We supply gripping gear to the firms that build body-shop lines, and they keep asking for a robot gripper they can re-set for the next car panel instead of scrapping it. I'd like us to offer one: a frame with three clamps and a locating pin, for panels up to 15 kg. Figure on 100 a year at about €7,000 each to build. The first panel is held near three corners of an 850 by 500 mm rectangle and has a hole for a 25 mm pin beyond the fourth. Every one of those points has to move in all three directions without machining. If the robot crashes, the joints should give before anything bends or breaks.

Each clamp has to hold against 120 N m trying to open it, and keep holding if air or power goes. It should open 135 degrees, or less where there's no room, and move either way inside 1.5 s. The pin travels 40 mm and must be up before the clamps close. The line builders make their own contact pads, so leave at least 35 mm between the jaws when they're closed. At one clamp the pads get swapped between panel variants, and nobody wants to measure again after that. Customers are split on whether air should connect at a clamp's foot or on its side, so let this set carry both.

It bolts to an ISO 9409-1-125-6-M10 flange and gets 6 bar and 24 V DC from the robot, with M12 plugs. The cell needs to know whether each clamp is open or closed, where the pin is, and whether a panel is there. Keep it under 35 kg, so that with a panel we stay within 50 kg, and lighter is better because it swings at the end of a long arm. With everything moving it must stay inside 1500 x 950 x 650 mm, the last measured up from the flange.

## Design

**What really loads the frame**

The 120 N m at each clamp sounds like the frame's problem, but it needn't be. If the fixed jaw and the moving arm sit on the same bracket, the clamping force closes on itself there, and the tubes carry only weight and acceleration. A 15 kg panel is 150 N, or 50 N a clamp. I make that rule one, because it lets the frame be light and held by friction.

**A frame that slides and slips**

A welded frame fits one panel and stays bent after a crash. Slotted square profile slides but can't rotate in its joints. Round tubes in clamped cradles do both, and they slip when overloaded. A single spine would resist an off-centre panel only by friction round one tube: 150 N at 250 mm is 37.5 N m. Two main tubes 300 mm apart take that as a couple of 125 N. So it is an H: two main tubes of 60 mm, two cross tubes of 40, four uprights of 40 and four stubs of 25.

The walls are 3 mm on the main tubes and 2.5 on the rest. With the whole panel hung 0.5 m beyond the saddles, each main tube sees 37.5 N m on a section modulus of 7,290 mm3, about 5 MPa. Strength isn't the question; mass and crash behaviour are. All the tubes together weigh 3.3 kg in carbon fibre, 5.8 kg in aluminium and 16.9 kg in steel. Steel would take the gripper to about 41 kg, over the limit. Aluminium would fit, but a kinked aluminium tube stays kinked and no longer slides. I pay for carbon and buy it wound and cut to length.

Carbon dislikes point loads. Each connector plate is milled from 7075 and carries each of its two tubes over 130 degrees. A bought carbon strap wraps the far half, drawn down by four M6 screws through two aluminium strips. They take only 5 N m, which I estimate presses the tube home with 9 kN. The two saddles are milled 6061 on a 20 mm adapter plate; their M8 strap screws stop at 10 N m.

**Holding 120 N m without air**

A cylinder acting directly on a 25 mm crank would need 120 / 0.025 = 4.8 kN, a bore of 101 mm at 6 bar, and would let go when the air fails. A toggle does it with a 40 mm bore: 754 N closing, 660 N opening. The rod carries a fork, and a 28 mm link joins it to the crank. Closed, the fork pin stands 1.25 mm past dead centre. A load that tries to open the arm then pushes the fork further into its stop, with 4,800 x 1.25 / 28 = 214 N.

The 4.8 kN goes sideways through two rollers on needle bearings, 2.4 kN each against 11 kN static, onto a hardened block. The fork pin is bent hard: 2.4 kN at 12.3 mm is about 300 MPa in a 10 mm pin, so it is a hardened dowel. The rear arm, in 7075, sees about 50 MPa in its two cheeks.

The rod screws onto a stud in the fork. Turning it with a key through the plugged foot sets the opening from 135 down to 5 degrees in whole turns, which a ball plunger marks.

To serve both camps on air connections I build two cylinders round one linkage, in which only the lengths of shaft, rod and release pin differ. The two rear clamps have a flat-sided barrel with an air passage in its wall, so both ports sit at the foot. The front clamp has a round barrel in one piece with its flange and foot, and its ports are on the side. It is also the one whose pads get swapped: its arm is C45 steel, and pads, arm and bracket share a pattern of two 5 mm H7 dowel holes held to 0.02 mm.

**A pin that can't turn**

A round piston would need a separate guide to stop the pin unit turning. A flat oval piston of 30 x 48 mm has 1,247 mm2, nearly the area of a 40 mm bore, gives 748 N, and guides itself. The 25 mm rod runs in a long bronze bush at the top, and its 16 mm stem in a second one below.

**Making a hundred a year**

At this volume I avoid large tooling. Housings, brackets, saddles and connectors are milled; rods, glands and pins are turned; the flat-sided and oval barrels start as extruded profile. Switch carriers are printed in PA12. The exception is the tube caps: 26 a gripper, 2,600 a year, which justifies three small moulds for LDPE.

**One valve, two hoses, six cables**

Four valves would let the cell sequence everything, at the cost of three more valves and their cables. I use one 5/2 valve with two coils, which keeps its state without power. Two 8 mm hoses branch through tees to eight flow controls, and these are set so that the pin rises first. Each actuator has a cartridge with two inductive switches and lamps. Those four, the panel sensor and the valve make six cables to an M12 distributor on the plate. At the uprights and ports the hoses bend at 26 mm, as they kink under about three diameters.

**Putting it together**

Each clamp is built on the bench: linkage into one housing half, other half on, then gland or cover, barrel, piston from below, foot, cartridge and arm. The frame grows from the plate outward: saddles, main tubes, cross tubes, uprights, stubs. Actuators go on with their brackets, lines last. With the plate's present threads, the robot's tool changer screws on from below with nothing removed. In service a cartridge comes out on two screws, and a worn locating pin on one.

**Check against the brief**

- Panel of 15 kg: tube stress is low; deflection and grip under robot acceleration are to be tested.
- 120 N m, held without air: the geometry locks and the pieces worked out above have margin; a proof load on the whole clamp is to be tested.
- Opening 135 degrees, settable lower: met, as the 70 mm stroke turns the crank 135 degrees.
- Time: 64 mm at 70 mm/s and a cushioned 6 mm at 18 mm/s make 1.25 s opening, and 70 mm at 70 mm/s 1.0 s closing; to be tested with the real hoses.
- Pin of 25 mm, 40 mm travel: met. Its height for a flat panel: missed until its stub is lowered, as set out below. Pin before clamps: not assured, so missed. It rests on flow settings, with no interlock: the pin needs a valve of its own, and the cell must close the clamps only on its raised signal.
- Room for pads: met, 40 mm between the front blocks and 132 mm at the bare rear jaws. The rear pads will be tall.
- First panel: met near three corners, which the jaws reach within 22 mm. The pin stands 124 mm beyond the fourth; the hole's exact place must be asked of the buyer.
- Movable in three directions: missed in one, as the two points on one cross tube move together along the main tubes. One stub of each such pair must be turned to lie along the main tubes, so that its clamp slides that way alone, and its upright moved clear of the clamp; the jaws then reach in from the panel's neighbouring edge, and lines and envelope have to be worked out again. Only the main tubes carry a scale, and its tape must be trimmed where a connector moves onto it; the other settings must be measured.
- Pad exchange without measuring: missed as drawn. A pressed-in m6 dowel can be 0.012 mm thicker than the pad's H7 hole, so a sliding fit must be worked out and tested.
- Slip in a crash: to be tested; it depends on the screws being tightened to their low torques. Each joint's slip load must first be worked out against its neighbours' strength.
- Air at foot and side: met, at the cost of two sets of clamp parts.
- Flange: missed for bolting straight to the robot; met only through a tool changer with clearance holes, as the plate's M10 holes are threaded like the robot's own. They must become 11 mm through holes for M10 screws from above, and the distributor and valve have to make room for heads and key; a loose 80 mm ring and a 10 mm dowel must locate the plate, as its bore and dowel hole are like the robot's too.
- 6 bar, 24 V and M12: met, with 10 bar fittings and 10-30 V switches.
- Position signals: the flags pass within 1 mm of switches that surely see 1.6 mm. That a clamp shows closed only in its last 1.25 mm, past dead centre, is to be tested.
- Panel signal: met for a flat steel panel once the post is set to it. The front pads hold it at 387 mm or higher, and the sensor reaches 15 mm, but only 12 mm for certain. A post of 180 mm would leave the sensor's face at 266 mm, 121 mm below the panel; the post of 320 mm puts it at 376 mm, 11 mm below. The pad that clears the pin lifts the panel further, so the post must follow. For a thicker lower pad, or for aluminium, which such a sensor sees at less than half the distance, the post slides up by as much as 30 mm, and a bow in the cable gives the slack.
- Envelope: met with the stubs as they lie now, about 1,330 x 830 x 560 mm with the arms swinging.
- Mass: met on estimate. I allowed 24 kg and the pieces add up to about 27 kg; to be weighed.
- €7,000: not costed; quotes and machining times must settle it before release. The shared linkage, the milled parts and the printed carriers serve it; the pin's own valve will add to it.

One setting needs care. The retracted pin's tip stands 492 mm above the flange, while the gap between the front pads lies from 387 to 427 mm. For a flat panel the pin's stub must slide 105 mm down its upright, which is all the room there, and the hoses and cables now tied in its way must be led round it. The retracted tip is then level with the lower front block, so the pad on that must lift the panel clear, but by less than 40 - 16 = 24 mm, as the top 16 mm of the pin taper. The model has none of these changes yet, nor those called for in the list above: it still has the stubs unturned, the plate's M10 holes threaded, the pin's stub not slid down, one valve for pin and clamps, and the pads on tight dowels.

design.py (build123d, millimetres) builds the pieces and their assembly, and ends with product, the parts list, where each made piece names the folder of its shop programs. Part 1 of 4:

FILE: design.py
"""Round-tube robot gripper for body panels: a carbon H frame with three toggle clamps and a locating pin."""
import math
from collections import defaultdict

from build123d import *


# ---------------------------------------------------------------- standard sizes
G18 = 9.728  # air port G1/8
PITCH = {3: 0.5, 4: 0.7, 5: 0.8, 6: 1, 8: 1.25, 10: 1.5, G18: 0.907}
CORE = {4: 3.3, 5: 4.2, 6: 5, 8: 6.8, 10: 8.5, G18: 8.8}
CLEAR = {4: 4.5, 5: 5.5, 6: 6.6, 8: 9, 10: 11}
SCREW_HEAD = {4: 7, 5: 8.5, 6: 10, 8: 13, 10: 16}
KEY = {4: 3, 5: 4, 6: 5, 8: 6, 10: 8}
LEAD = 0.5  # lead-in chamfer of bores and spigots
SEAL_LEAD = (20, 1.5)  # angle and length of the cone by which a seal enters its bore
FACE_SEAL = 1.15  # the depth of a groove for an O-ring of 1.5 between two faces
BUSH_TIGHT = 0.04  # a bush is so much larger than its seat; a sizing mandrel brings its bore to H7 once it is pressed in
CHROME = 0.01  # the hard chrome on the rods, which are ground so much under their running size all round
DOWEL_FLOAT, DOWEL_PLAY = 1, 0.02  # the room of a dowel in its slot, along and across
PORT_DEPTH, AIRWAY = 8, 4
EAST, WEST, BACK, FRONT, UP, DOWN = (1, 0, 0), (-1, 0, 0), (0, 1, 0), (0, -1, 0), (0, 0, 1), (0, 0, -1)
ON_Z = (Align.CENTER, Align.CENTER, Align.MIN)

# ---------------------------------------------------------------- frame
PLATE_X, PLATE_W, PLATE_L, PLATE_T = 27, 210, 420, 20
PLATE_HOLES = (74, 194)
PLATE_POCKETS, PLATE_POCKET_DEPTH = [(-96, -55, 80, 182), (-28, 28, 96, 200), (55, 96, 80, 182)], 14  # in the underside
FLANGE_PCD, FLANGE_CENTRE, FLANGE_DOWEL, FLANGE_THREAD = 125, 80, 10, 15  # ISO 9409-1-125-6-M10; the robot's tool changer is screwed on from its own side
MAIN_D, CROSS_D, STUB_D = 60, 40, 25
TUBE_WALL = {MAIN_D: 3, CROSS_D: 2.5, STUB_D: 2.5}
MAIN_L, CROSS_L, UPRIGHT_L, STUB_L, POST_L = 1040, 790, 300, 220, 320
MAIN_Y, MAIN_Z, CROSS_X, UPRIGHT_Y = 150, 80, 397.5, 330
TUBE_GAP = 10  # between two tubes that cross in a connector
CROSS_Z = MAIN_Z + (MAIN_D + CROSS_D) / 2 + TUBE_GAP
UPRIGHT_X = CROSS_X + CROSS_D + TUBE_GAP
STUB_OFFSET = (CROSS_D + STUB_D) / 2 + TUBE_GAP
STUB_X, POST_X, POST_Y, POST_FOOT = UPRIGHT_X + STUB_OFFSET, STUB_OFFSET - CROSS_X, 10, 49  # the post's foot leaves it 30 to slide up
UPRIGHT_FOOT = {(-1, -1): 77, (1, -1): 77, (-1, 1): 72, (1, 1): 46}  # by the corner's sides in x and y
STUB_Z = {-1: 313, 1: 283}  # front, rear
STUB_Y = {-1: -280, 1: 320}  # their middles
UNIT_Y = 250  # the actuators' middle planes
TAPE_W, TAPE_T, TAPE_L, TAPE_END_L, TAPE_TICK = 13, 0.2, 716, 44, 10
CAP = {MAIN_D: (38, 0.5), CROSS_D: (26, 0.4), STUB_D: (22, 0.3)}  # length, and how far the tube stretches it
CAP_WALL, CAP_GRIP, DRAFT, CAP_GATE = 1.6, 3, 1.5, 1.6

SADDLE_L, SADDLE_W, SADDLE_FOOT, SADDLE_BLOCK, SADDLE_H = 100, 96, 22, 56, 55
SADDLE_SCREWS, SADDLE_STRAPS, MEASURE_Z = (41, 37), (19, 39), 39
SADDLE_POCKET = (56, 60, 22)
SADDLE_DOWEL_D, SADDLE_DOWELS = 8, [(-SADDLE_SCREWS[0], 0), (SADDLE_SCREWS[0], 0)]  # the first stands in a slot of the saddle
STRAP_W, STRAP_T, STRAP_DROP, STRAP_BOSS, STRAP_SEAT, END_R = 18, 8, 4, 27, 17, 8  # the straps' screws take 10 N m only: their full torque would crush the carbon tube

SPAN = {MAIN_D: 100, CROSS_D: 75, STUB_D: 60}  # a connector strap across its flanges
SCREW_PITCH = {60: 36, 75: 40, 100: 68}  # along a strap, by its length
WEB_T, WRAP, CRADLE_PLAY = 13, 65, 0.2  # the connector's plate; a cradle on each face carries its tube over 65 degrees to either side
WINDOW, WINDOW_R, EDGE_HOLES = 0.36, 5.5, (18, 28)  # the window's half width, in tube diameters
BAND_T, BAND_R, BAND_GAP = 2.5, 2, 0.3  # the carbon strap; the gap under its flanges leaves the screws room to draw it tight
STRIP_W, STRIP_T, STRIP_R, SCREW_OFF, CONNECTOR_THREAD = 15, 8.5, 0.5, 8.5, 10.2  # the screws take 5 N m, and then press a tube into its cradle with 9 kN

# ---------------------------------------------------------------- brackets, about the stub's axis, x outward
MOUNT_X, FLANGE_T, FLANGE_W, BEAM_W, RIB_W, SPLIT = 36, 12, 48, 20, 10, 0.5
STUB_CAP_X, STUB_CAP_H, STUB_SCREWS = (-29, 24), 19, (-21, 18)  # the screws take 5 N m only: their full torque would bend the cap
JAW_BRACKET = dict(flange=(33, 85), rows=(43, 74), y=12, beam=34, tip=[(-42, 34), (-49, 30, 9), (-100, 30), (-100, SPLIT)])
FRONT_BRACKET = dict(flange=(40, 74), rows=(47, 68), y=12, beam=38, tip=[(-27, 38, 9), (-34, 42), (-74, 42), (-74, 25), (-29, 25, 9), (-29, SPLIT)])
PIN_BRACKET = dict(flange=(33, 85), rows=(43, 74), y=18, beam=34, tip=[(-36, 34), (-36, SPLIT)])
JAW_HOLES = {-91: 6, -76: 7, -61: 6}
RIB_BLEND, BRACKET_PIPS, FRONT_BRACKET_HOLE = 2, [(21, 23), (-26, 23)], -4
MOUNT_THREAD, MOUNT_DOWEL = 9.5, 7  # depths in the actuator

# ---------------------------------------------------------------- toggle clamps, about the arm shaft, x toward the back
BORE, ROD_D, ROD_X, CRANK_R, OVER_CENTRE, STROKE, OPENING = 40, 14, 28, 25, 1.25, 70, 135
FORK_Z, LINK_L = CRANK_R + OVER_CENTRE, math.hypot(ROD_X, OVER_CENTRE)
DEAD_CENTRE = math.degrees((LINK_L - ROD_X) / CRANK_R)  # so far the arm overshoots before it locks
PIN_D, FORK_PIN_D, LINK_W, LINK_T, SLOT_W, CRANK_W, HUB_R = 8, 10, 15, 6, 6.2, 16.2, 11
JOURNAL_D, EYE_PLAY, PIN_TIGHT = 19.96, 0.05, 0.03  # running fits of the shaft and the link, press fit of pins and bearing cups
SHAFT_D, SQUARE, SHOULDER_PLAY, BUSH_OD, BUSH_L = 20, 15, 0.1, 23, 10  # the shoulders behind the squares centre the arm
FORK_TOP, FORK_FLAT, FORK_W, FORK_DROP, FORK_PIN_L, FLAG_X, FLAG_H, STUD_IN = 10, 9, 14, 21, 35, 14.5, 5, 11
NEEDLE_BEARING_BORE = FORK_PIN_D  # HN1010, full of needles: 11 kN static, against 2.4 kN at the rated torque
NEEDLE_BEARING_OD = 14  # outside diameter, once pressed in
NEEDLE_BEARING_L = 10  # width
NEEDLE_BEARING_NEEDLE = 1.5  # needle diameter
NEEDLE_BEARING_N = 24  # needles
NEEDLE_BEARING_WALL = 0.5  # cup wall
ROLLER_D, ROLLER_W, ROLLER_BORE, ROLLER_Y = 20, NEEDLE_BEARING_L, NEEDLE_BEARING_OD - PIN_TIGHT, FORK_W / 2 + 0.3
GUIDE_D, GUIDE_T, GUIDE_BORE, GUIDE_LUG, GUIDE_NOSE, GUIDE_CHAMFER = 2 * FLAG_X, 6, 12, ROLLER_D / 2 - 0.2, 6, 0.8
TURN_R, FUNNEL = GUIDE_D / 2 + 0.5, 20  # the room where the guide plate can turn, and the angle at which the grooves open toward it
DETENT_ANGLE, DETENT_R, DETENT_NOTCH = 192, GUIDE_D / 2 + 0.15, 3  # a ball plunger holds the open rod at whole turns
DETENT_Z = FORK_Z - FORK_DROP - GUIDE_T / 2 - STROKE
PLUNGER_D, PLUNGER_L, PLUNGER_BALL, PLUNGER_STROKE = 4, 9, 2.5, 0.8
ROOM_Y, GROOVE_X, GROOVE_Y, CEILING = 8.3, ROLLER_D / 2 + 0.04, FORK_PIN_L / 2 + 0.2, 35.5  # the room inside the head
THRUST_AT, THRUST_W, THRUST_L = (ROD_X + GROOVE_X + 3, 26.5), 10, 17  # the hard block behind the rollers takes the toggle's 4.8 kN
STOP_AT = (-17, 5.2, CRANK_R)  # the set screw that stops the crank
BACK_X, HEAD_Y, BODY_Y = 67, 20, 24
HOUSING_DOWEL = (4, 6.5)  # diameter, and depth in each half
SWITCH_SLOT, SWITCH_X = -73, ROD_X + FLAG_X + 0.8  # the switches reach 1.6 for certain
RELEASE_D, RELEASE_COLLAR, RELEASE_HEAD, REAR_RELEASE_L, FRONT_RELEASE_L = 5, (13, 3), 2.5, 23, 18
CLOSED_STOP = FORK_Z + FORK_TOP + RELEASE_COLLAR[1]  # the grooves' end, which the release pin's collar strikes
PISTON_T, PISTON_SEAT, PISTON_WEB, ROD_THREAD, ROD_HOLLOW = 12, 7, 5, 17, 64
SPEAR_D, SPEAR_L, SPEAR_BORE, CUSHION_D, FLOOR_RECESS = 22, 10, 18.5, 23.5, 37  # the piston's spear shuts the outlet for the last 6 of the opening stroke
CUSHION_RING, CUSHION_LIP = (30, 7), 2.5  # the groove of the cushion ring, and how far it lies under the floor
BAND_GROOVE, SEAL_GROOVE = (1.2, 4, 1.5), (6.8, 3.3, 4.5)  # start, width and depth of a piston's grooves
SEAL_TIGHT, PISTON_SEAL_TIGHT, LIP_SEAL = 0.15, 0.35, (2, 2.8)  # so far the lips of the sliding seals are bent; a rod seal's section
ROD_BUSH, ROD_SEAL = (20, 10), (18, 3.2)  # the seats of the rod's bush and lip seal
END_SEAL = 44.8  # the outside of the groove round a cover's spigot
ARM_GAP, CAP_SCREW_X, ARM_CAP = 0.75, 16.5, (22, 10, 7, 14)  # cap: half length, width, ears, depth

REAR_PIVOT = (33, 122)  # from the stub's axis
REAR_FACE, REAR_TOP, REAR_STEP, REAR_SEAM, REAR_FOOT, REAR_BASE_H, REAR_SPIGOT, REAR_MOUTH = 3, 50, -34.5, -90, -186, 26, 3, -62.5
REAR_OUTLINE = [(-17, REAR_TOP, 10), (-17, -9, 10), (REAR_FACE, -33, 10), (REAR_FACE, REAR_SEAM), (BACK_X, REAR_SEAM), (BACK_X, REAR_TOP, 28)]
REAR_SCREWS, REAR_DOWELS, REAR_SIDE_HOLES = [(53, 35), (8, -28.5)], [(1, 43), (51, -82)], [(54, -55), (18, -71)]
REAR_PIPS, BARREL_VENT = {-1: (18, BODY_Y, -82), 1: (8, HEAD_Y, 45)}, -114
REAR_TIES, TIE_SEAT = [(x, y) for x in (8.5, 60) for y in (-19, 19)], 8  # the notches are 3 deeper than the heads, for a stock length of screw
REAR_PISTON, GLAND_BOSS, GLAND_FLANGE, GLAND_L = -101, (24, 5), (44, 2), 10
SPIGOT_SEAL, GLAND_SEAL = (36.7, 2.5), 3.7  # root and width of the groove for an O-ring 36.5 x 2, and how deep the gland's lies
REAR_PORT_Z, THROTTLE_X, THROTTLE_Z, BASE_CENTRES = -199, 45, -195, (20, 43)
PASSAGE, PASSAGE_Z, OUTLET_D, NEEDLE_SEAT, BLEED_D, BLEED_Y = (55, 9), -98.5, 6, 2.5, 2, -1  # the air's ways to the rod side, to the cushion and past its needle
SCALE_ZERO, SCALE_R, SCALE_MARKS = 111, 46, (30, 45, 60, 75, 90, 105, 135)
REAR_ARM = dict(inner=22.5, tip=10, neck=-94, flare=-84, crotch=-74,
                side=[(22, ARM_GAP), (22, 23, 10), (-15, 60, 15), (-142, 60), (-142, 40), (-55, 40, 15), (-22, 19, 11), (-22, ARM_GAP)])
REAR_ARM_HOLES, ARM_EYE, ARM_EDGE = {-133: 6, -118: 7, -103: 6, -88: 7}, [(-20, 38, 4), (-20, 45, 2.6)], 1.5

FRONT_PIVOT = (MOUNT_X, 98)
FRONT_TOP, FRONT_STEP, FRONT_SEAM, COVER_FOOT, COVER_Y = 48, -23, -58, -102, 27
FRONT_OUTLINE = [(-17, FRONT_TOP, 6), (-17, -10, 6), (0, -20, 6), (0, FRONT_SEAM), (BACK_X, FRONT_SEAM), (BACK_X, 24), (52, FRONT_TOP)]
FRONT_SCREWS, FRONT_DOWELS, FRONT_SIDE_HOLES, COVER_SIDE_HOLES = [(9, 41.5), (53, 31)], [(-7, 42), (6.5, -46)], [(51, -41), (15, -41)], [(51, -66), (15, -66)]
FRONT_PIP, FRONT_CHAMFER = (9, 8), 1.5
COVER_SCREWS, COVER_DOWELS = [(x, y) for x in (5.5, 60) for y in (-19.5, 19.5)], [(6.5, 4.5), (51, -15)]
BARREL_FLANGE, BARREL_TOP, COVER_SPIGOT = (24, 8.5), -89, 2  # the barrel's upper flange lies in a slot under the cover
TUBE_OD, TUBE_BLEND, FRONT_PISTON, FOOT_TOP = 44, 2, -92, -163
FOOT_L, FOOT_H, BLOCK_H, FOOT_SCREWS, FOOT_NOTCH, FOOT_THREAD = 60, 25, 29, (ROD_X - COVER_SCREWS[0][0], COVER_SCREWS[1][1]), 3, 11
FOOT_SEAM, FRONT_FLOOR = FOOT_TOP - FOOT_H, FRONT_PISTON - PISTON_T - STROKE
GALLERY_D, GALLERY_TOP, BLOCK_SEAL, BLOCK_RING = 43, -178.7, 47.6, 2  # the foot's port opens into a gallery round the block's spigot, between two O-rings
FEED_D, FEED_Z, ORIFICE_D, ORIFICE_Z = 3, -186.2, 0.35, -181  # from the gallery to the spear's pocket, and past the cushion ring
FRONT_PORT_X, FRONT_PORT_Z, FRONT_AIR_Y = 14, (-82, -181), 10
FRONT_ARM = dict(inner=25, tip=9, neck=-72, flare=-64, crotch=-56,
                 side=[(22, ARM_GAP), (22, 46, 30), (-2, 68, 16), (-106, 68), (-106, 48), (-22, 48, 5.5), (-22, ARM_GAP)])
BLOCK_X, BLOCK_PITCH, BLOCK_W, SHIM_T = -89, 11, 16, 1
BLOCK_POSITION = 0.02  # the zone of the blocks' dowel holes: any block fits any arm or bracket
BLOCK_SIDE = [(-17, 0), (41, 0), (41, 31), (26, 31), (26, 15, 3.5), (-17, 15)]

# ---------------------------------------------------------------- pin cylinder, about its axis, z from the stub's
PIN_STROKE, OVAL, OVAL_WALL, SPIGOT_H = 40, (30, 48), 5, 3
PIN_W, PIN_L, PIN_RECESS = 46, 74, 2.5
PIN_BASE, PIN_BARREL, PIN_FOOT, PIN_STEP, PIN_TOP = -94, -73, -15, 31, 85
PIN_TIES = [(x, y) for x in (-17, 17) for y in (-30, 30)]
PIN_CAP_SCREWS = [(x, y) for x in (-15, 15) for y in (-28, 28)]
PIN_CAP_T, PIN_BOSS, PIN_SPIGOT_L, PIN_ROOM, PIN_ROOM_FLOOR = 7, (42, 11), 20, 34, 7
PIN_FACE_X, PIN_FACE_ROWS, PIN_PORT_Z, PIN_AIR_Y = 15, (41, 55, 69), (-2, -83), -18
PIN_ROD_D, PIN_STEM_D, PIN_COLLAR, PIN_ROD_Z, PIN_SHANK = 25, 16, (32, 9, 15), (-62, 136), (12, 20)
PIN_ROD_GROUND, PIN_STEM_GROUND = PIN_ROD_D - 0.04 - 2 * CHROME, PIN_STEM_D - 0.03 - 2 * CHROME
STEM_BUSH, STEM_SEAL = (22, 12), (20, 3.2)  # the seats of the stem's bush and lip seal
PIN_BUSH, SCRAPER = (28, 25), (35, 5)  # the seats in the cap
LOCATOR_L, PIN_SET_Z = 43, (126, 118)
NECK_D, NECK_L, NECK_Z = 11, 6.4, PIN_SET_Z[0] - PIN_ROD_Z[1]  # the set screw stands in a neck of the pin's shank

# ---------------------------------------------------------------- switch cartridges, from the lower end of their slot
SWITCH, CLAMP_SWITCHES, PIN_SWITCHES, TRAY_WALL = (12, 10, 10), (7.5, 82), (12, 12 + PIN_STROKE), 2.5
BOARD_L, BOARD_W, BOARD_T, BOARD_Y, LAMP_PITCH, LAMP_WINDOW = 26, 16, 1.6, -3.5, 5, 3.5
SWITCH_PADS, PLUG_PADS, WIRE_PITCH = (11.2, -2), (0, 6), 3.7  # the middles of the rows of wire pads
CROSSING_Y = 5  # red shows a closed clamp (upper switch) but a retracted pin (lower switch): a clamp's signal leads cross over the board
EAR_SEAT, EAR_T, EAR_SCREW = 9, 5, (4.5, STROKE + 24.5)  # a clamp's cartridge has a second screw beyond the upper switch, in a sunk ear
CLAMP_TRAY = dict(depth=BACK_X - SWITCH_X, stroke=STROKE, switches=CLAMP_SWITCHES, crossed=True, ear=(-EAR_SEAT, -ROOM_Y + 0.25, ROOM_Y - 0.25, STROKE + 14, STROKE + 29))
REAR_CARTRIDGE = dict(**CLAMP_TRAY, plate=(5, 11, -66, 13), box=(29, -11, 11, -39, -17), plug=(21, 0), screws=[(0, 6.5, -8.5), (-EAR_SEAT, *EAR_SCREW)])
FRONT_CARTRIDGE = dict(**CLAMP_TRAY, plate=(10, 14, -21, 15), box=(24, 6, 26, -21, -2), plug=(14, 16), screws=[(0, -8, -10), (-EAR_SEAT, *EAR_SCREW)], filler=(6, -15))
PIN_CARTRIDGE = dict(depth=(PIN_L - PIN_ROOM) / 2, stroke=PIN_STROKE, switches=PIN_SWITCHES, ear=(0, 0, 21, 10, 22),
                     plate=(5, 11, -14, 80), box=(29, -11, 11, -14, 8), plug=(21, 0), screws=[(0, 0, 74), (0, 16, 16)])

# ---------------------------------------------------------------- part sensor, valve, distributor, lines
SENSOR_Z, ARM_X, ARM_D, ARM_Y = 338, -27, 20, (-12, 25)  # from the post's axis
CLAMP_H, CLAMP_RING, CLAMP_LUG, CLAMP_EYE, CLAMP_ARM, SLIT = 20, 37, (12, -29, -21), 28, (11, -52, -44), 2  # the screw at the carbon post takes 5 N m only
SENSOR_PLATE, SENSOR_PLATE_T, SENSOR, SENSOR_SCREWS = (-32, 32, -14, 36), 5, (40, 26, 46), [(-12, 24), (18, 24)]
SENSOR_SPARE, SENSOR_AT, SENSOR_PLUG = [(-22, 14), (-14, 14)], (3, -12), (12, 16)
BOX_AT, BOX, BOX_ROWS, BOX_COLUMN, BOX_SCREWS = (-12.5, 23), (58, 150, 35), (-32, -4, 24, 52), 14, [(0, -46), (0, 66)]
VALVE_AT, VALVE_BASE, VALVE, VALVE_Y = (111, 28), (42, 174, 30), (17, 110, 35), -27
VALVE_SCREWS, VALVE_PORTS, VALVE_PLUG_Z = [(-14, 40), (14, -30)], (27, -23), 22
VALVE_AIR = [*[((-VALVE_BASE[0] / 2, y, VALVE_BASE[2] / 2), EAST) for y in VALVE_PORTS], ((0, -VALVE_BASE[1] / 2, VALVE_BASE[2] / 2), BACK)]  # outlets 4 and 2, inlet 1
VALVE_EXHAUSTS = [(VALVE_BASE[0] / 2, y, VALVE_BASE[2] / 2) for y in (-50, -70)]  # exhausts 5 and 3, G1/8, each with a silencer
HOSE_D, HOSE_IN, CABLE_D, LEAD_D, FLOW_AXIS, FLOW_REACH, TEE_REACH, PLUG_L = 8, 12, 5, 1, 10, 26, 23, 44
HOSE_R = 26  # the hoses' bends at the uprights and the ports; under three diameters they kink
TIE_W, TIE_T, MARKER = 4.8, 1.3, (6.5, 8.5, 16)


# ================================================================ features
def outline(points, plane=Plane.XY):
    """A polygon; a third number rounds that corner."""
    with BuildSketch(plane) as sketch:
        Polygon(*[p[:2] for p in points], align=None)
        for p in points:
            if len(p) == 3:
                fillet(sketch.vertices().sort_by_distance((p[0], p[1], 0))[0], p[2])
    return sketch.sketch


def box_outline(u0, u1, v0, v1, r=0):
    return [(u, v, r) if r else (u, v) for u, v in ((u0, v0), (u1, v0), (u1, v1), (u0, v1))]


def along_x(points, x0, x1, mode=Mode.ADD):
    extrude(outline(points, Plane.YZ.offset(min(x0, x1))), abs(x1 - x0), dir=EAST, mode=mode)


def along_y(points, y0, y1, mode=Mode.ADD):
    extrude(outline(points, Plane.XZ.offset(-min(y0, y1))), abs(y1 - y0), dir=BACK, mode=mode)


def along_z(points, z0, z1, mode=Mode.ADD):
    extrude(outline(points, Plane.XY.offset(min(z0, z1))), abs(z1 - z0), dir=UP, mode=mode)


def turned(points, mode=Mode.ADD):
    revolve(outline(points, Plane.XZ), Axis.Z, mode=mode)


def aim(point, way, x=None):
    """The place at a point whose z runs along a way."""
    return Plane(point, x_dir=x, z_dir=way).location


def holes(points, way, *steps, point=False, lead=0):
    """Holes into the piece along a way: steps of (diameter, depth); point leaves the drill's cone."""
    top, profile = 0, [(0, 0)]
    for d, depth in steps:
        profile += [(d / 2 + lead, 0), (d / 2, lead)] if lead and not top else [(d / 2, top)]
        profile.append((d / 2, depth))
        top = depth
    profile.append((0, top + point * steps[-1][0] / 2 / math.tan(math.radians(59))))
    drill = Solid.revolve(outline(profile, Plane.XZ).face(), 360, Axis.Z)
    with Locations(*[aim(p, way) for p in points]):
        add(drill, mode=Mode.SUBTRACT)


def tapped(points, way, d, depth):
    holes(points, way, (d, depth), (CORE[d], depth + 2 * PITCH[d]), point=True)


def tapped_flat(points, way, d, depth):
    """On a flat-bottomed core hole, where the floor is thin."""
    holes(points, way, (d, depth), (CORE[d], depth + 1.6 * PITCH[d]))


def reamed(points, way, d, depth):
    holes(points, way, (d, depth), (d - 0.2, depth + 0.6), point=True)


def dowel_slot(pair, plane, way, d, depth):
    """The seat of the first of two dowels. It points at the second and locates across their line only, so that their distance may scatter."""
    (u0, v0), (u1, v1) = pair
    with BuildSketch(plane) as slot, Locations((u0, v0)):
        SlotCenterToCenter(DOWEL_FLOAT, d + DOWEL_PLAY, rotation=math.degrees(math.atan2(v1 - v0, u1 - u0)))
    extrude(slot.sketch, depth, dir=way, mode=Mode.SUBTRACT)


def port(point, way, depth, airway=AIRWAY):
    """A G1/8 port with the airway behind it."""
    tapped([point], way, G18, PORT_DEPTH - 1)
    holes([point], way, (airway, depth), point=True)


def corners(x, y, z):
    return [(i * x, j * y, z) for i in (-1, 1) for j in (-1, 1)]


def corner_notches(points, middle, z, depth):
    """Room for screw heads, open to the corners of a block's underside."""
    for x, y in points:
        i, j = math.copysign(1, x - middle), math.copysign(1, y)
        along_z([(x - 5.5 * i, y - 5.5 * j, 5.3), (x + 12 * i, y - 5.5 * j), (x + 12 * i, y + 12 * j), (x - 5.5 * i, y + 12 * j)], z, z + depth, Mode.SUBTRACT)


def polar(r, angle):
    return r * math.cos(math.radians(angle)), r * math.sin(math.radians(angle))


def lead_flare(length=SEAL_LEAD[1]):
    """How far a seal's lead-in widens a bore, on each side."""
    return length * math.tan(math.radians(SEAL_LEAD[0]))


def seal_lead(point, way):
    """The lead-in at a mouth of the round bore."""
    with Locations(aim(point, way)):
        Cone(BORE / 2 + lead_flare(), BORE / 2, SEAL_LEAD[1], align=ON_Z, mode=Mode.SUBTRACT)


def ring_groove(z, inside, outside, width):
    """A groove about the piston rod's axis, from z upward."""
    with BuildSketch(Plane.XY.offset(z)) as ring, Locations((ROD_X, 0)):
        Circle(outside / 2)
        Circle(inside / 2, mode=Mode.SUBTRACT)
    extrude(ring.sketch, width, mode=Mode.SUBTRACT)


def oval(grow, z):
    """The pin cylinder's bore, grown all round."""
    with BuildSketch(Plane.XY.offset(z)) as sketch:
        SlotOverall(OVAL[1] + 2 * grow, OVAL[0] + 2 * grow, rotation=90)
    return sketch.sketch


# ================================================================ frame
def make_adapter_plate():
    with BuildPart() as plate:
        Box(PLATE_W, PLATE_L, PLATE_T, align=ON_Z)
        holes([(0, 0, 0)], UP, (FLANGE_CENTRE, PLATE_POCKET_DEPTH), lead=LEAD)
        tapped_flat([(*polar(FLANGE_PCD / 2, 30 + 60 * k), 0) for k in range(6)], UP, 10, FLANGE_THREAD)
        reamed([(-FLANGE_PCD / 2, 0, 0)], UP, FLANGE_DOWEL, 12)
        holes(corners(*PLATE_HOLES, PLATE_T), DOWN, (CLEAR[8], PLATE_T), lead=LEAD)
        for side in (-1, 1):
            for x0, x1, y0, y1 in PLATE_POCKETS:
                along_z(box_outline(x0, x1, side * y0, side * y1, 11), 0, PLATE_POCKET_DEPTH, Mode.SUBTRACT)
            holes([(x, y + side * MAIN_Y, z) for x, y, z in corners(*SADDLE_SCREWS, PLATE_T)], DOWN, (10, PLATE_T))
            holes([(x, y + side * MAIN_Y, PLATE_T) for x, y in SADDLE_DOWELS], DOWN, (SADDLE_DOWEL_D, PLATE_T))
        tapped([(BOX_AT[0] - PLATE_X + x, BOX_AT[1] + y, PLATE_T) for x, y in BOX_SCREWS], DOWN, 4, 12)
        tapped([(VALVE_AT[0] - PLATE_X + x, VALVE_AT[1] + y, PLATE_T) for x, y in VALVE_SCREWS], DOWN, 4, 12)
    return plate.part


def make_saddle():
    with BuildPart() as saddle:
        along_z(box_outline(-SADDLE_L / 2, SADDLE_L / 2, -SADDLE_W / 2, SADDLE_W / 2, 6), 0, SADDLE_FOOT)
        along_z(box_outline(-SADDLE_BLOCK / 2, SADDLE_BLOCK / 2, -SADDLE_W / 2, SADDLE_W / 2, 5), SADDLE_FOOT, SADDLE_H)
        holes([(SADDLE_L / 2, 0, MAIN_Z - PLATE_T)], WEST, (MAIN_D, SADDLE_L))
        length, width, depth = SADDLE_POCKET
        along_z(box_outline(-length / 2 + 5, length / 2 - 5, -width / 2, width / 2, 9), 0, depth, Mode.SUBTRACT)
        holes(corners(*SADDLE_SCREWS, SADDLE_FOOT), DOWN, (CLEAR[10], SADDLE_FOOT))
        dowel_slot(SADDLE_DOWELS, Plane.XY, UP, SADDLE_DOWEL_D, SADDLE_FOOT)
        holes([(*SADDLE_DOWELS[1], SADDLE_FOOT)], DOWN, (SADDLE_DOWEL_D, SADDLE_FOOT))
        tapped(corners(*SADDLE_STRAPS, SADDLE_H), DOWN, 8, 21)
        holes([(0, -SADDLE_W / 2, MEASURE_Z)], BACK, (8, 10), (7.8, 10.6), point=True, lead=2)  # measuring hole 8 H7, in the outer face
    return saddle.part


def make_saddle_strap():
    r, half = MAIN_D / 2, SADDLE_W / 2
    with BuildPart() as strap:
        with BuildSketch(Plane.YZ) as side:
            Circle(r + STRAP_T)
            with Locations((0, -STRAP_DROP)):
                Rectangle(2 * half, 2 * r, align=(Align.CENTER, Align.MAX), mode=Mode.SUBTRACT)
                Rectangle(2 * r + 2 * STRAP_T, 2 * r, align=(Align.CENTER, Align.MAX), mode=Mode.SUBTRACT)
                Rectangle(2 * half, STRAP_BOSS + STRAP_DROP, align=(Align.CENTER, Align.MIN))
            fillet([v for v in side.vertices() if abs(v.Y - STRAP_BOSS) < 0.01 and abs(v.X) < half - 1], 6)
            Circle(r, mode=Mode.SUBTRACT)
            Rectangle(2 * r, 2 * r, align=(Align.CENTER, Align.MAX), mode=Mode.SUBTRACT)
            with Locations((0, r + 2 * TAPE_T - 12)):  # the crown clears the scale tape
                RectangleRounded(TAPE_W + 9, 24, 5.5, mode=Mode.SUBTRACT)
        extrude(amount=STRAP_W / 2, both=True)
        fillet([e for e in strap.edges().filter_by(Axis.Z) if abs(e.center().Y) > half - 0.1], END_R)
        holes([(0, y, STRAP_BOSS) for y in (-SADDLE_STRAPS[1], SADDLE_STRAPS[1])], DOWN, (14, STRAP_BOSS - STRAP_SEAT), (CLEAR[8], STRAP_BOSS + STRAP_DROP))
    return strap.part


def make_tube(d, length):
    with BuildPart() as tube:
        Cylinder(d / 2, length)
        chamfer(tube.edges().filter_by(GeomType.CIRCLE), LEAD)
        Cylinder(d / 2 - TUBE_WALL[d], length, mode=Mode.SUBTRACT)
    return tube.part


def make_scale_tape(length):
    with BuildPart() as tape:
        with BuildSketch(Plane.YZ):
            Circle(MAIN_D / 2 + TAPE_T)
            Circle(MAIN_D / 2, mode=Mode.SUBTRACT)
            Rectangle(TAPE_W, MAIN_D, align=(Align.CENTER, Align.MIN), mode=Mode.INTERSECT)
        extrude(amount=length / 2, both=True)
        with Locations((0, -TAPE_W / 2, MAIN_D / 2)), GridLocations(TAPE_TICK, 1, length // TAPE_TICK, 1):
            Box(0.8, 7, 4, mode=Mode.SUBTRACT)
    return tape.part


def make_end_cap(d):
    (length, tight), wall = CAP[d], CAP_WALL
    r, slope = (d - tight) / 2, math.tan(math.radians(DRAFT))
    with BuildPart() as cap:  # the tube's end stands on z = 0
        turned([(0, 0), (r, 0, 0.5), (r, -CAP_GRIP), (r + slope * (length - wall - CAP_GRIP), wall - length),
                (r + wall + slope * (length - wall - CAP_GRIP), wall - length), (r + wall - slope * (wall + CAP_GRIP), wall, 2),
                (2, wall), (1.8, wall - 0.3), (CAP_GATE / 2 + 0.1, wall - 0.3), (CAP_GATE / 2, wall), (0, wall)])  # the gate stands in a dimple
    return cap.part


def strap_holes(d, length):
    """Where the four screws of a connector strap stand: along its tube, and across."""
    return [(i * SCREW_PITCH[length] / 2, j * (d / 2 + SCREW_OFF)) for i in (-1, 1) for j in (-1, 1)]


def cradle_top(d):
    return round((TUBE_GAP + d) / 2 - d / 2 * math.cos(math.radians(WRAP)), 1)


def make_connector_plate(upper, lower):
    """Between a tube above, along x, and one below, along y."""
    x, y = SPAN[lower] / 2, SPAN[upper] / 2
    with BuildPart() as plate:
        Box(2 * x, 2 * y, WEB_T)
        along_x(box_outline(CRADLE_PLAY - upper / 2, upper / 2 - CRADLE_PLAY, 0, cradle_top(upper)), -x, x)
        along_y(box_outline(CRADLE_PLAY - lower / 2, lower / 2 - CRADLE_PLAY, -cradle_top(lower), 0), -y, y)
        holes([(-x, 0, (TUBE_GAP + upper) / 2)], EAST, (upper, 2 * x))
        holes([(0, -y, -(TUBE_GAP + lower) / 2)], BACK, (lower, 2 * y))
        along_z(box_outline(-WINDOW * lower, WINDOW * lower, -WINDOW * upper, WINDOW * upper, WINDOW_R), -lower, upper, Mode.SUBTRACT)
        tapped_flat([(u, v, WEB_T / 2) for u, v in strap_holes(upper, SPAN[lower])], DOWN, 6, CONNECTOR_THREAD)
        tapped_flat([(u, v, -WEB_T / 2) for v, u in strap_holes(lower, SPAN[upper])], UP, 6, CONNECTOR_THREAD)
        if upper == lower:
            for side in (-1, 1):
                holes([(side * u, side * y, 0) for u in EDGE_HOLES], (0, -side, 0), (4, 3), point=True)
    return plate.part


def strap_axis(d):
    """A tube's axis above the underside of its strap's flanges."""
    return (d + TUBE_GAP - WEB_T) / 2 - BAND_GAP


def make_connector_strap(d, length):
    r, out, h = d / 2, d / 2 + BAND_T, strap_axis(d)
    with BuildPart() as strap:
        with BuildSketch(Plane.YZ) as section:
            Rectangle(SPAN[d], BAND_T, align=(Align.CENTER, Align.MIN))
            for radius, mode in ((out, Mode.ADD), (r, Mode.SUBTRACT)):
                with Locations((0, h)):
                    Circle(radius, mode=mode)
                    Rectangle(2 * radius, 2 * h, align=(Align.CENTER, Align.MAX), mode=mode)
            Rectangle(SPAN[d], d, align=(Align.CENTER, Align.MAX), mode=Mode.SUBTRACT)
            for u, v, bend in ((out, BAND_T, BAND_R), (r, 0, BAND_R + BAND_T)):
                fillet([p for p in section.vertices() if math.hypot(abs(p.X) - u, p.Y - v) < 0.01], bend)
        extrude(amount=length / 2, both=True)
        holes([(x, y, 0) for x, y in strap_holes(d, length)], UP, (CLEAR[6], BAND_T))
    return strap.part


def strip_section():
    """About the screws; the round nose lies in the strap's bend."""
    nose = BAND_T - SCREW_OFF
    return [(nose, 0, BAND_R), (nose + STRIP_W, 0, STRIP_R), (nose + STRIP_W, STRIP_T, STRIP_R), (nose, STRIP_T, STRIP_R)]


def make_pressure_strip(length):
    with BuildPart() as strip:
        along_x(strip_section(), -length / 2, length / 2)
        holes([(side * SCREW_PITCH[length] / 2, 0, 0) for side in (-1, 1)], UP, (CLEAR[6], STRIP_T))
    return strip.part


# ================================================================ brackets
def mount_screws(kind):
    return [(y, z) for y in (-kind["y"], kind["y"]) for z in kind["rows"]]


def mount_dowels(kind):
    return [(y, sum(kind["rows"]) / 2) for y in (-kind["y"], kind["y"])]


def rib_relief(kind):
    """Beside the rib, which is thinner than the beam."""
    face, beam, top = MOUNT_X - FLANGE_T, kind["beam"], kind["flange"][1] + 4
    return [(-14, beam), (face, beam, 3.5), (face, top), (-14, top)]


def make_bracket(kind, tip_holes, pips):
    (low, high), beam, face = kind["flange"], kind["beam"], MOUNT_X - FLANGE_T
    with BuildPart() as bracket:
        along_y([(face, SPLIT), (face, low - 13, 9), (MOUNT_X, low), (MOUNT_X, high), (face, high), (4, beam, 9), *kind["tip"]], -BEAM_W / 2, BEAM_W / 2)
        along_y(box_outline(face, MOUNT_X, low, high), -FLANGE_W / 2, FLANGE_W / 2)
        for side in (-1, 1):
            with BuildPart(mode=Mode.SUBTRACT) as relief:
                along_y(rib_relief(kind), side * RIB_W / 2, side * BEAM_W / 2)
                fillet(relief.faces().sort_by(Axis.Y)[0 if side > 0 else -1].edges(), RIB_BLEND)
            holes([(x, side * BEAM_W / 2, z) for x, z in pips], (0, -side, 0), (2.5, 3), point=True)
        holes([(0, -BEAM_W / 2, 0)], BACK, (STUB_D, BEAM_W))
        holes([(MOUNT_X, y, z) for y, z in mount_screws(kind)], WEST, (CLEAR[6], FLANGE_T))
        holes([(MOUNT_X, y, z) for y, z in mount_dowels(kind)], WEST, (6, FLANGE_T))
        tapped([(x, 0, SPLIT) for x in STUB_SCREWS], UP, 5, 13)
        for x, d in tip_holes.items():
            holes([(x, 0, 0)], UP, (d, high))
    return bracket.part


def block_holes(x):
    return {x - BLOCK_PITCH: 5, x: CLEAR[6], x + BLOCK_PITCH: 5}


def make_jaw_bracket():
    return make_bracket(JAW_BRACKET, JAW_HOLES, BRACKET_PIPS)


def make_front_bracket():
    return make_bracket(FRONT_BRACKET, {**block_holes(FRONT_PIVOT[0] + BLOCK_X), FRONT_BRACKET_HOLE: 5.5}, BRACKET_PIPS[:1])


def make_pin_bracket():
    return make_bracket(PIN_BRACKET, {}, BRACKET_PIPS)


def make_stub_cap():
    with BuildPart() as cap:
        along_y(box_outline(*STUB_CAP_X, -STUB_CAP_H, -SPLIT), -BEAM_W / 2, BEAM_W / 2)
        fillet(cap.edges().filter_by(Axis.Z), 5)
        holes([(0, -BEAM_W / 2, 0)], BACK, (STUB_D, BEAM_W))
        holes([(x, 0, -STUB_CAP_H) for x in STUB_SCREWS], UP, (9, 5.5), (CLEAR[5], STUB_CAP_H))
    return cap.part


def make_contour_block():
    with BuildPart() as block:
        along_y(BLOCK_SIDE, -BLOCK_W / 2, BLOCK_W / 2)
        holes([(0, 0, 0)], UP, (6, BLOCK_SIDE[-1][1]))
        holes([(x, 0, 0) for x in (-BLOCK_PITCH, BLOCK_PITCH)], UP, (5, BLOCK_SIDE[-1][1]))
    return block.part


def make_shim():
    with BuildPart() as shim:
        with BuildSketch():
            RectangleRounded(-2 * BLOCK_SIDE[0][0], BLOCK_W, 1)
            for x, d in block_holes(0).items():
                with Locations((x, -BLOCK_W / 2)):
                    SlotCenterToCenter(BLOCK_W, d + 0.5, rotation=90, mode=Mode.SUBTRACT)
        extrude(amount=SHIM_T)
    return shim.part


# ================================================================ toggle clamp: the linkage
def shaft_ends(kind):
    """The shoulder inside an arm's cheek, and the shaft's end outside it."""
    return kind["inner"] - SHOULDER_PLAY, kind["inner"] + ARM_CAP[1] + 1


def make_crank_shaft(kind):
    shoulder, end = shaft_ends(kind)
    with BuildPart() as shaft:
        with BuildSketch(Plane.XZ):
            lean = math.degrees(math.asin((HUB_R - PIN_D) / CRANK_R))
            (x0, z0), (x1, z1) = polar(HUB_R, lean), polar(PIN_D, lean)
            with BuildLine():
                ThreePointArc((-x0, z0), (0, -HUB_R), (x0, z0))
                Line((x0, z0), (x1, CRANK_R + z1))
                ThreePointArc((x1, CRANK_R + z1), (0, CRANK_R + PIN_D), (-x1, CRANK_R + z1))
                Line((-x1, CRANK_R + z1), (-x0, z0))
            make_face()
        extrude(amount=CRANK_W / 2, both=True)
        Cylinder(JOURNAL_D / 2, 2 * end, rotation=(90, 0, 0))
        for side in (-1, 1):
            with BuildSketch(Plane.XZ.offset(-side * shoulder)):
                Circle(SHAFT_D)
                Rectangle(SQUARE, SQUARE, rotation=45, mode=Mode.SUBTRACT)
            extrude(amount=end, dir=(0, side, 0), mode=Mode.SUBTRACT)
            tapped([(0, side * end, 0)], (0, -side, 0), 6, 7)
        along_y(box_outline(-HUB_R, HUB_R, HUB_R - 1.5, 2 * CRANK_R), -SLOT_W / 2, SLOT_W / 2, Mode.SUBTRACT)
        holes([(0, -CRANK_W / 2, CRANK_R)], BACK, (PIN_D - PIN_TIGHT, CRANK_W))
    return shaft.part


def make_link():
    with BuildPart() as link:
        with BuildSketch():
            SlotCenterToCenter(LINK_L, LINK_W)
            for side, pin in ((-1, PIN_D), (1, FORK_PIN_D)):
                with Locations((side * LINK_L / 2, 0)):
                    Circle((pin + EYE_PLAY) / 2, mode=Mode.SUBTRACT)
        extrude(amount=LINK_T / 2, both=True)
    return link.part


def make_fork():
    flag = FLAG_H - FORK_DROP
    with BuildPart() as fork:  # about its pin; its nose reaches the upper switch as the link passes dead centre, and both cheeks stop flat on the release pin's collar
        along_y([(-FORK_FLAT, FORK_TOP, 4), (-FORK_FLAT, -FORK_DROP), (FLAG_X, -FORK_DROP), (FLAG_X, flag), (FORK_FLAT, flag + 4, 5), (FORK_FLAT, FORK_TOP, 4)], -FORK_W / 2, FORK_W / 2)
        along_y(box_outline(-FLAG_X, FLAG_X, -LINK_W / 2 - LEAD, FLAG_X), -SLOT_W / 2, SLOT_W / 2, Mode.SUBTRACT)
        holes([(0, -FORK_W / 2, 0)], BACK, (FORK_PIN_D - PIN_TIGHT, FORK_W))
        tapped([(0, 0, -FORK_DROP)], UP, 8, STUD_IN + 1.5)
    return fork.part


def make_roller():
    r, bore = ROLLER_D / 2 - 0.01, ROLLER_BORE / 2
    with BuildPart() as roller:
        turned([(bore, 0), (r - LEAD, 0), (r, LEAD), (r, ROLLER_W - LEAD), (r - LEAD, ROLLER_W), (bore + LEAD, ROLLER_W), (bore, ROLLER_W - LEAD)])
    return roller.part


def thrust_outline(length):
    with BuildSketch(Plane.XZ) as sketch, Locations(THRUST_AT):
        SlotOverall(length, THRUST_W, rotation=90)
    return sketch.sketch


def make_thrust_block():
    with BuildPart() as block:  # its round ends lie under the lips of its pocket
        extrude(thrust_outline(THRUST_L - 0.3), GROOVE_Y - 0.15, both=True)
        along_y(box_outline(ROD_X, ROD_X + GROOVE_X, 0, CEILING), -GROOVE_Y, GROOVE_Y, Mode.SUBTRACT)
    return block.part


def notch_centre():
    return polar(GUIDE_D / 2 + PLUNGER_STROKE, DETENT_ANGLE)


def make_guide_plate():
    """Its lugs ride in the grooves and keep the rod from turning; below them the plunger's ball does so, in the notch of its tail."""
    with BuildPart() as plate:  # its nose reaches the lower switch at any opening angle
        with BuildSketch() as plan:
            Rectangle(2 * GUIDE_LUG, 2 * TURN_R)
            Rectangle(2 * TURN_R, 2 * GUIDE_NOSE)
            fillet([v for v in plan.vertices() if math.hypot(v.X, v.Y) < GUIDE_D / 2], 1.6)
            Circle(GUIDE_D / 2, mode=Mode.INTERSECT)
            fillet([v for v in plan.vertices() if math.hypot(v.X, v.Y) > GUIDE_D / 2 - 0.01 and abs(v.Y) > 1], 2)
        extrude(amount=GUIDE_T)
        chamfer(plate.faces().sort_by(Axis.Z)[-1].edges(), GUIDE_CHAMFER)
        holes([(*notch_centre(), GUIDE_T)], DOWN, (DETENT_NOTCH, GUIDE_T))
        holes([(0, 0, GUIDE_T)], DOWN, (GUIDE_BORE, GUIDE_T), lead=0.3)
    return plate.part


def rod_length(piston):
    return FORK_Z - FORK_DROP - piston + PISTON_SEAT


def make_piston_rod(piston):
    """Hollow: the fork's stud screws into its top; whole turns set the opening angle from 135 down to 5 degrees."""
    r, neck, top = ROD_D / 2 - 0.015 - CHROME, GUIDE_BORE / 2 + 0.02, rod_length(piston)
    with BuildPart() as rod:
        turned([(0, 0), (r - lead_flare(), 0), (r, SEAL_LEAD[1]), (r, top - GUIDE_T), (neck, top - GUIDE_T), (neck, top - 0.6), (neck - 0.3, top), (0, top)])
        holes([(0, 0, 0)], UP, (10, ROD_THREAD), (CORE[10], ROD_HOLLOW), point=True)
        holes([(0, 0, top)], DOWN, (8, top - ROD_HOLLOW + 1))
    return rod.part


def make_piston():
    r, seat, spear = BORE / 2 - 0.15, ROD_D / 2, SPEAR_D / 2 - 0.02
    grooves = [p for z, width, depth in (BAND_GROOVE, SEAL_GROOVE) for p in ((r, z), (BORE / 2 - depth, z), (BORE / 2 - depth, z + width), (r, z + width))]
    with BuildPart() as piston:
        turned([(5.25, 0), (SPEAR_BORE / 2, 0), (SPEAR_BORE / 2, -SPEAR_L), (spear - lead_flare(2), -SPEAR_L), (spear, 2 - SPEAR_L), (spear, 0),
                (r - 0.3, 0), (r, 0.3), *grooves, (r, PISTON_T - 0.3), (r - 0.3, PISTON_T),
                (seat + LEAD, PISTON_T), (seat, PISTON_T - LEAD), (seat, 10), (seat + 1.2, 10), (seat + 1.2, 8), (seat, 8), (seat, PISTON_WEB), (5.25, PISTON_WEB)])
    return piston.part


def make_release_pin(length):
    (collar, thick), stem, head = RELEASE_COLLAR, RELEASE_D / 2 - 0.1, length - RELEASE_HEAD
    with BuildPart() as pin:
        turned([(0, 0), (collar / 2, 0), (collar / 2, thick), (stem, thick), (stem, head), (4.5, head), (4.5, length - 0.8), (3.7, length), (0, length)])
    return pin.part

# ================================================================ toggle clamp: housings and arms
def housing_room(side, foot, mouth):
    """What both clamps' halves share inside: the linkage's room, the rollers' groove with its funnel from the mouth upward, and the seats of shaft, release pin and cartridge."""
    top, ear, wall = SWITCH_SLOT + STROKE + 20, BACK_X - EAR_SEAT, ROD_X - TURN_R
    along_y([(-9, CEILING, 4.5), (-9, 24), (-13, 3, 10), (-13, -6, 11), (11.5, -25.5), (wall, -30), (wall, foot, 3.5), (BACK_X + 1, foot),
             (BACK_X + 1, top + 12.5), (ear, top + 12.5, 3.2), (ear, top), (42, top), (42, CEILING, 4.5)], 0, side * ROOM_Y, Mode.SUBTRACT)
    throat = mouth + (TURN_R - GROOVE_X) / math.tan(math.radians(FUNNEL))
    flank = [(TURN_R, foot - 1, 3.5), (TURN_R, mouth, 4.5), (GROOVE_X, throat), (GROOVE_X, CLOSED_STOP, 3.2)]
    along_y([(ROD_X + u, *rest) for u, *rest in flank] + [(ROD_X - u, *rest) for u, *rest in reversed(flank)], 0, side * GROOVE_Y, Mode.SUBTRACT)
    extrude(thrust_outline(THRUST_L), GROOVE_Y, dir=(0, side, 0), mode=Mode.SUBTRACT)
    holes([(ROD_X, 0, CLOSED_STOP)], UP, (RELEASE_D, 20))
    holes([(0, side * ROOM_Y, 0)], (0, side, 0), (BUSH_OD, BODY_Y), lead=LEAD)


def cartridge_threads(screws):
    tapped([(BACK_X + x, y, SWITCH_SLOT + z) for x, y, z in screws], WEST, 4, 8.5)


def detent_at(r):
    """A point on the ball plunger's axis, so far from the rod's."""
    x, y = polar(r, DETENT_ANGLE)
    return Vector(ROD_X + x, y, DETENT_Z)


DETENT_WAY = detent_at(0) - detent_at(1)


def housing_step(side, step, pad=0):
    """The head is narrower than the body."""
    y = HEAD_Y + pad
    along_x([(side * u, v) for u, v in ((y, step), (BODY_Y - 2.5, step), (BODY_Y, step - 2.5), (BODY_Y, 60), (y, 60))], -20, 70, Mode.SUBTRACT)
    if pad:
        along_x(box_outline(side * HEAD_Y, side * BODY_Y, 6, 60), -20, 70, Mode.SUBTRACT)


def housing_mount(side, face, kind, pivot):
    """The bracket's threads and dowel hole in the front face."""
    tapped([(face, y, z - pivot[1]) for y, z in mount_screws(kind) if y * side > 0], EAST, 6, MOUNT_THREAD)
    reamed([(face, y, z - pivot[1]) for y, z in mount_dowels(kind) if y * side > 0], EAST, 6, MOUNT_DOWEL)


def housing_dowels(side, pair):
    """Both dowels are pressed into half A; half B takes the upper one in a slot."""
    if side > 0:
        dowel_slot(pair, Plane.XZ, BACK, *HOUSING_DOWEL)
    reamed([(x, 0, z) for x, z in (pair[1:] if side > 0 else pair)], (0, side, 0), *HOUSING_DOWEL)


def make_rear_half(side):
    boss, (x, y, z) = GLAND_BOSS[0] / 2 + 0.04, REAR_PIPS[side]
    with BuildPart() as half:
        along_y(REAR_OUTLINE, 0, side * BODY_Y)
        housing_step(side, REAR_STEP, pad=1 if side < 0 else 0)
        housing_room(side, SWITCH_SLOT, REAR_MOUTH)
        along_y(box_outline(ROD_X - boss, ROD_X + boss, REAR_SEAM - 5, REAR_SEAM + GLAND_BOSS[1] + 3, 3.2), 0, side * boss, Mode.SUBTRACT)
        along_y(box_outline(ROD_X - ROOM_Y, ROD_X + ROOM_Y, REAR_SEAM, SWITCH_SLOT), 0, side * ROOM_Y, Mode.SUBTRACT)
        holes([(x, side * y, z)], (0, -side, 0), (3.5, 2), point=True)
        housing_mount(side, REAR_FACE, JAW_BRACKET, REAR_PIVOT)
        tapped([(x, y, REAR_SEAM) for x, y in REAR_TIES if y * side > 0], UP, 5, 9)
        housing_dowels(side, REAR_DOWELS)
        holes([(x, side * BODY_Y, z) for x, z in REAR_SIDE_HOLES], (0, -side, 0), (6, 4), lead=LEAD)
        if side > 0:
            holes([(x, HEAD_Y, z) for x, z in REAR_SCREWS], FRONT, (9, 5.5), (CLEAR[5], HEAD_Y))
            holes([STOP_AT], EAST, (6, 14))
            cartridge_threads(REAR_CARTRIDGE["screws"])
            with BuildSketch(Plane.XZ.offset(-HEAD_Y)):  # the scale of the opening angle
                for mark in SCALE_MARKS:
                    with Locations(polar(SCALE_R, SCALE_ZERO - mark)):
                        SlotCenterToCenter(5, 1, rotation=SCALE_ZERO - mark)
            extrude(amount=0.3, mode=Mode.SUBTRACT)
        else:
            holes([(x, 0, z) for x, z in REAR_SCREWS], FRONT, (5, BODY_Y))
            holes([detent_at(ROD_X + 2)], DETENT_WAY, (PLUNGER_D, ROD_X + 2 - GUIDE_NOSE))
    return half.part


def make_front_half(side):
    with BuildPart() as half:
        along_y(FRONT_OUTLINE, 0, side * BODY_Y)
        housing_step(side, FRONT_STEP)
        along_x([(side * (HEAD_Y - FRONT_CHAMFER), FRONT_TOP), (side * HEAD_Y, FRONT_TOP - FRONT_CHAMFER), (side * HEAD_Y, FRONT_TOP)], -20, 70, Mode.SUBTRACT)
        holes([(FRONT_PIP[0], side * FRONT_PIP[1], FRONT_TOP)], DOWN, (4, 1.5), point=True)
        housing_room(side, FRONT_SEAM - 5, FRONT_SEAM)
        housing_mount(side, 0, FRONT_BRACKET, FRONT_PIVOT)
        tapped([(x, y, FRONT_SEAM) for x, y in COVER_SCREWS if y * side > 0], UP, 4, 12)
        reamed([(x, y, FRONT_SEAM) for x, y in COVER_DOWELS if y * side > 0], UP, 4, 6.5)
        housing_dowels(side, FRONT_DOWELS)
        holes([(x, side * BODY_Y, z) for x, z in FRONT_SIDE_HOLES], (0, -side, 0), (6, 4), lead=LEAD)
        if side > 0:
            tapped([(x, 0, z) for x, z in FRONT_SCREWS], BACK, 5, 12.5)
            holes([STOP_AT], EAST, (6, 14))
            cartridge_threads(FRONT_CARTRIDGE["screws"][1:])
        else:
            holes([(x, -HEAD_Y, z) for x, z in FRONT_SCREWS], BACK, (9, 5.5), (CLEAR[5], HEAD_Y))
    return half.part


def square_seat():
    with BuildSketch(Plane.XZ) as seat:
        Rectangle(SQUARE, SQUARE, rotation=45)
    extrude(seat.sketch, 2 * BODY_Y, both=True, mode=Mode.SUBTRACT)


def cheek_y(kind):
    return kind["inner"] + ARM_CAP[1] / 2


def make_arm(kind, tip_holes, eye=None):
    inner, outer, tip = kind["inner"], kind["inner"] + ARM_CAP[1], kind["tip"]
    with BuildPart() as arm:
        along_y(kind["side"], -outer, outer)
        fillet([e for e in arm.edges() if abs(e.center().Y) > outer - 0.01 and e.center().Z > ARM_GAP + 1 and e.center().X > kind["side"][3][0] + 1], ARM_EDGE)
        for side in (-1, 1):
            along_z([(-150, side * tip), (kind["neck"], side * tip, 9), (kind["flare"], side * outer), (-150, side * outer)], 0, 70, Mode.SUBTRACT)
        along_z([(kind["crotch"], -inner, 9), (30, -inner), (30, inner), (kind["crotch"], inner, 9)], 0, 70, Mode.SUBTRACT)
        square_seat()
        tapped(corners(CAP_SCREW_X, cheek_y(kind), ARM_GAP), UP, 5, 11)
        for x, d in tip_holes.items():
            holes([(x, 0, 0)], UP, (d, 70))
        if eye:
            extrude(Plane.XZ * belt(eye, 0), outer, both=True, mode=Mode.SUBTRACT)
            chamfer([e for f in arm.faces().filter_by(Axis.Y) if abs(f.center().Y) > outer - 0.01 for e in f.inner_wires().edges()], 1)
    return arm.part


def make_rear_arm():
    return make_arm(REAR_ARM, REAR_ARM_HOLES, ARM_EYE)


def make_front_arm():
    return make_arm(FRONT_ARM, {**block_holes(BLOCK_X), BLOCK_X + 2 * BLOCK_PITCH: CLEAR[6]})


def make_arm_cap():
    half, width, ear, depth = ARM_CAP
    low, nose = -ARM_GAP - ear, CAP_SCREW_X - 5
    with BuildPart() as cap:
        along_y([(-half, -ARM_GAP), (-half, low), (-nose, low), (-nose, -depth), (nose, -depth), (nose, low), (half, low), (half, -ARM_GAP)], -width / 2, width / 2)
        square_seat()
        holes([(x, 0, 0) for x in (-CAP_SCREW_X, CAP_SCREW_X)], DOWN, (CLEAR[5], depth))
    return cap.part


# ================================================================ toggle clamp: cylinders
def rod_guide(point, depth):
    """Down from a point: the seats of the rod's bush and lip seal, and the shoulder under them."""
    holes([point], DOWN, ROD_BUSH, (ROD_SEAL[0], ROD_BUSH[1] + ROD_SEAL[1]), (ROD_D + 0.5, depth), lead=LEAD)


def make_gland():
    (boss, high), (flange, thick), r = GLAND_BOSS, GLAND_FLANGE, BORE / 2 - 0.04
    root, low = SPIGOT_SEAL[0] / 2, -GLAND_SEAL - SPIGOT_SEAL[1]
    with BuildPart() as gland:
        turned([(0, high), (boss / 2 - LEAD, high), (boss / 2, high - LEAD), (boss / 2, 0), (flange / 2, 0), (flange / 2, -thick), (r, -thick), (r, -GLAND_SEAL), (root, -GLAND_SEAL), (root, low),
                (r, low), (r, low - 0.6), (r - 0.3, low - 0.9), (17, low - 0.9), (17, -GLAND_L), (0, -GLAND_L)])
        rod_guide((0, 0, high), high + GLAND_L)
    return gland.part


def rear_section():
    return box_outline(REAR_FACE, BACK_X, -BODY_Y, BODY_Y, 1)


def make_rear_barrel():
    length = REAR_SEAM - REAR_FOOT
    with BuildPart() as barrel:
        along_z(rear_section(), REAR_FOOT, REAR_SEAM)
        holes([(x, y, REAR_SEAM) for x, y in REAR_TIES], DOWN, (CLEAR[5], length))
        holes([(ROD_X, 0, REAR_SEAM)], DOWN, (GLAND_FLANGE[0] + 0.2, GLAND_FLANGE[1]), (BORE, length))
        seal_lead((ROD_X, 0, REAR_SEAM - GLAND_FLANGE[1]), DOWN)
        seal_lead((ROD_X, 0, REAR_FOOT), UP)
        for z, way in ((REAR_SEAM, DOWN), (REAR_FOOT, UP)):
            holes([(*PASSAGE, z)], way, (9, FACE_SEAL), (5, length))
        holes([(BACK_X, PASSAGE[1], PASSAGE_Z)], WEST, (4, 6.5), (CORE[4], 24))  # the piston comes in from below, and its seal never reaches this hole
        holes([(REAR_TIES[0][0], -BODY_Y, BARREL_VENT)], BACK, (4, 4))
    return barrel.part


def key_way(point, depth):
    """Up from a base's underside: the plug's seat and the way for the key that sets the angle."""
    holes([point], UP, (16, 4), (G18, 12), (CORE[G18], depth))


def cushion_spigot(foot, top, floor):
    """The spigot that stops the piston, with the recess for the air, the spear's pocket down to a floor, and the cushion ring's groove."""
    with Locations((ROD_X, 0, foot)):
        add(Solid.revolve(outline([(0, 0), (BORE / 2 - 0.04, 0), (BORE / 2 - 0.04, top - foot - 0.3), (BORE / 2 - 0.34, top - foot), (0, top - foot)], Plane.XZ).face(), 360, Axis.Z))
    holes([(ROD_X, 0, top)], DOWN, (FLOOR_RECESS, 1), (CUSHION_D, top - floor))
    ring_groove(top - CUSHION_LIP - CUSHION_RING[1], SPEAR_D, *CUSHION_RING)


def make_rear_base():
    bottom, top = REAR_FOOT - REAR_BASE_H, REAR_FOOT + REAR_SPIGOT
    with BuildPart() as base:
        along_z(rear_section(), bottom, REAR_FOOT)
        cushion_spigot(REAR_FOOT, top, top - 1 - SPEAR_L)
        ring_groove(REAR_FOOT - FACE_SEAL, BORE - 0.08, END_SEAL, FACE_SEAL)
        key_way((ROD_X, 0, bottom), REAR_BASE_H)
        corner_notches(REAR_TIES, ROD_X, bottom, TIE_SEAT)
        holes([(x, y, bottom) for x, y in REAR_TIES], UP, (CLEAR[5], REAR_BASE_H))
        for y, x, z, d in ((PASSAGE[1], PASSAGE[0], REAR_FOOT, AIRWAY), (-PASSAGE[1], ROD_X, top - 1 - SPEAR_L, OUTLET_D)):
            port((BACK_X, y, REAR_PORT_Z), WEST, BACK_X - x + 1, d)
            holes([(x, y, z)], DOWN, (AIRWAY, z - REAR_PORT_Z + 1), point=True)
        holes([(THROTTLE_X, -BODY_Y, THROTTLE_Z)], BACK, (5, 10), (CORE[5], BODY_Y - PASSAGE[1] + 2), point=True)  # it breaks into the outlet
        holes([(THROTTLE_X, -BODY_Y, THROTTLE_Z)], BACK, (NEEDLE_SEAT, BODY_Y + BLEED_Y + 2), point=True)
        holes([(THROTTLE_X, BLEED_Y, top)], DOWN, (BLEED_D, top - THROTTLE_Z + 2), point=True)
        for side in (-1, 1):
            holes([(x, side * BODY_Y, bottom + 7) for x in BASE_CENTRES], (0, -side, 0), (3, 2), point=True)
    return base.part
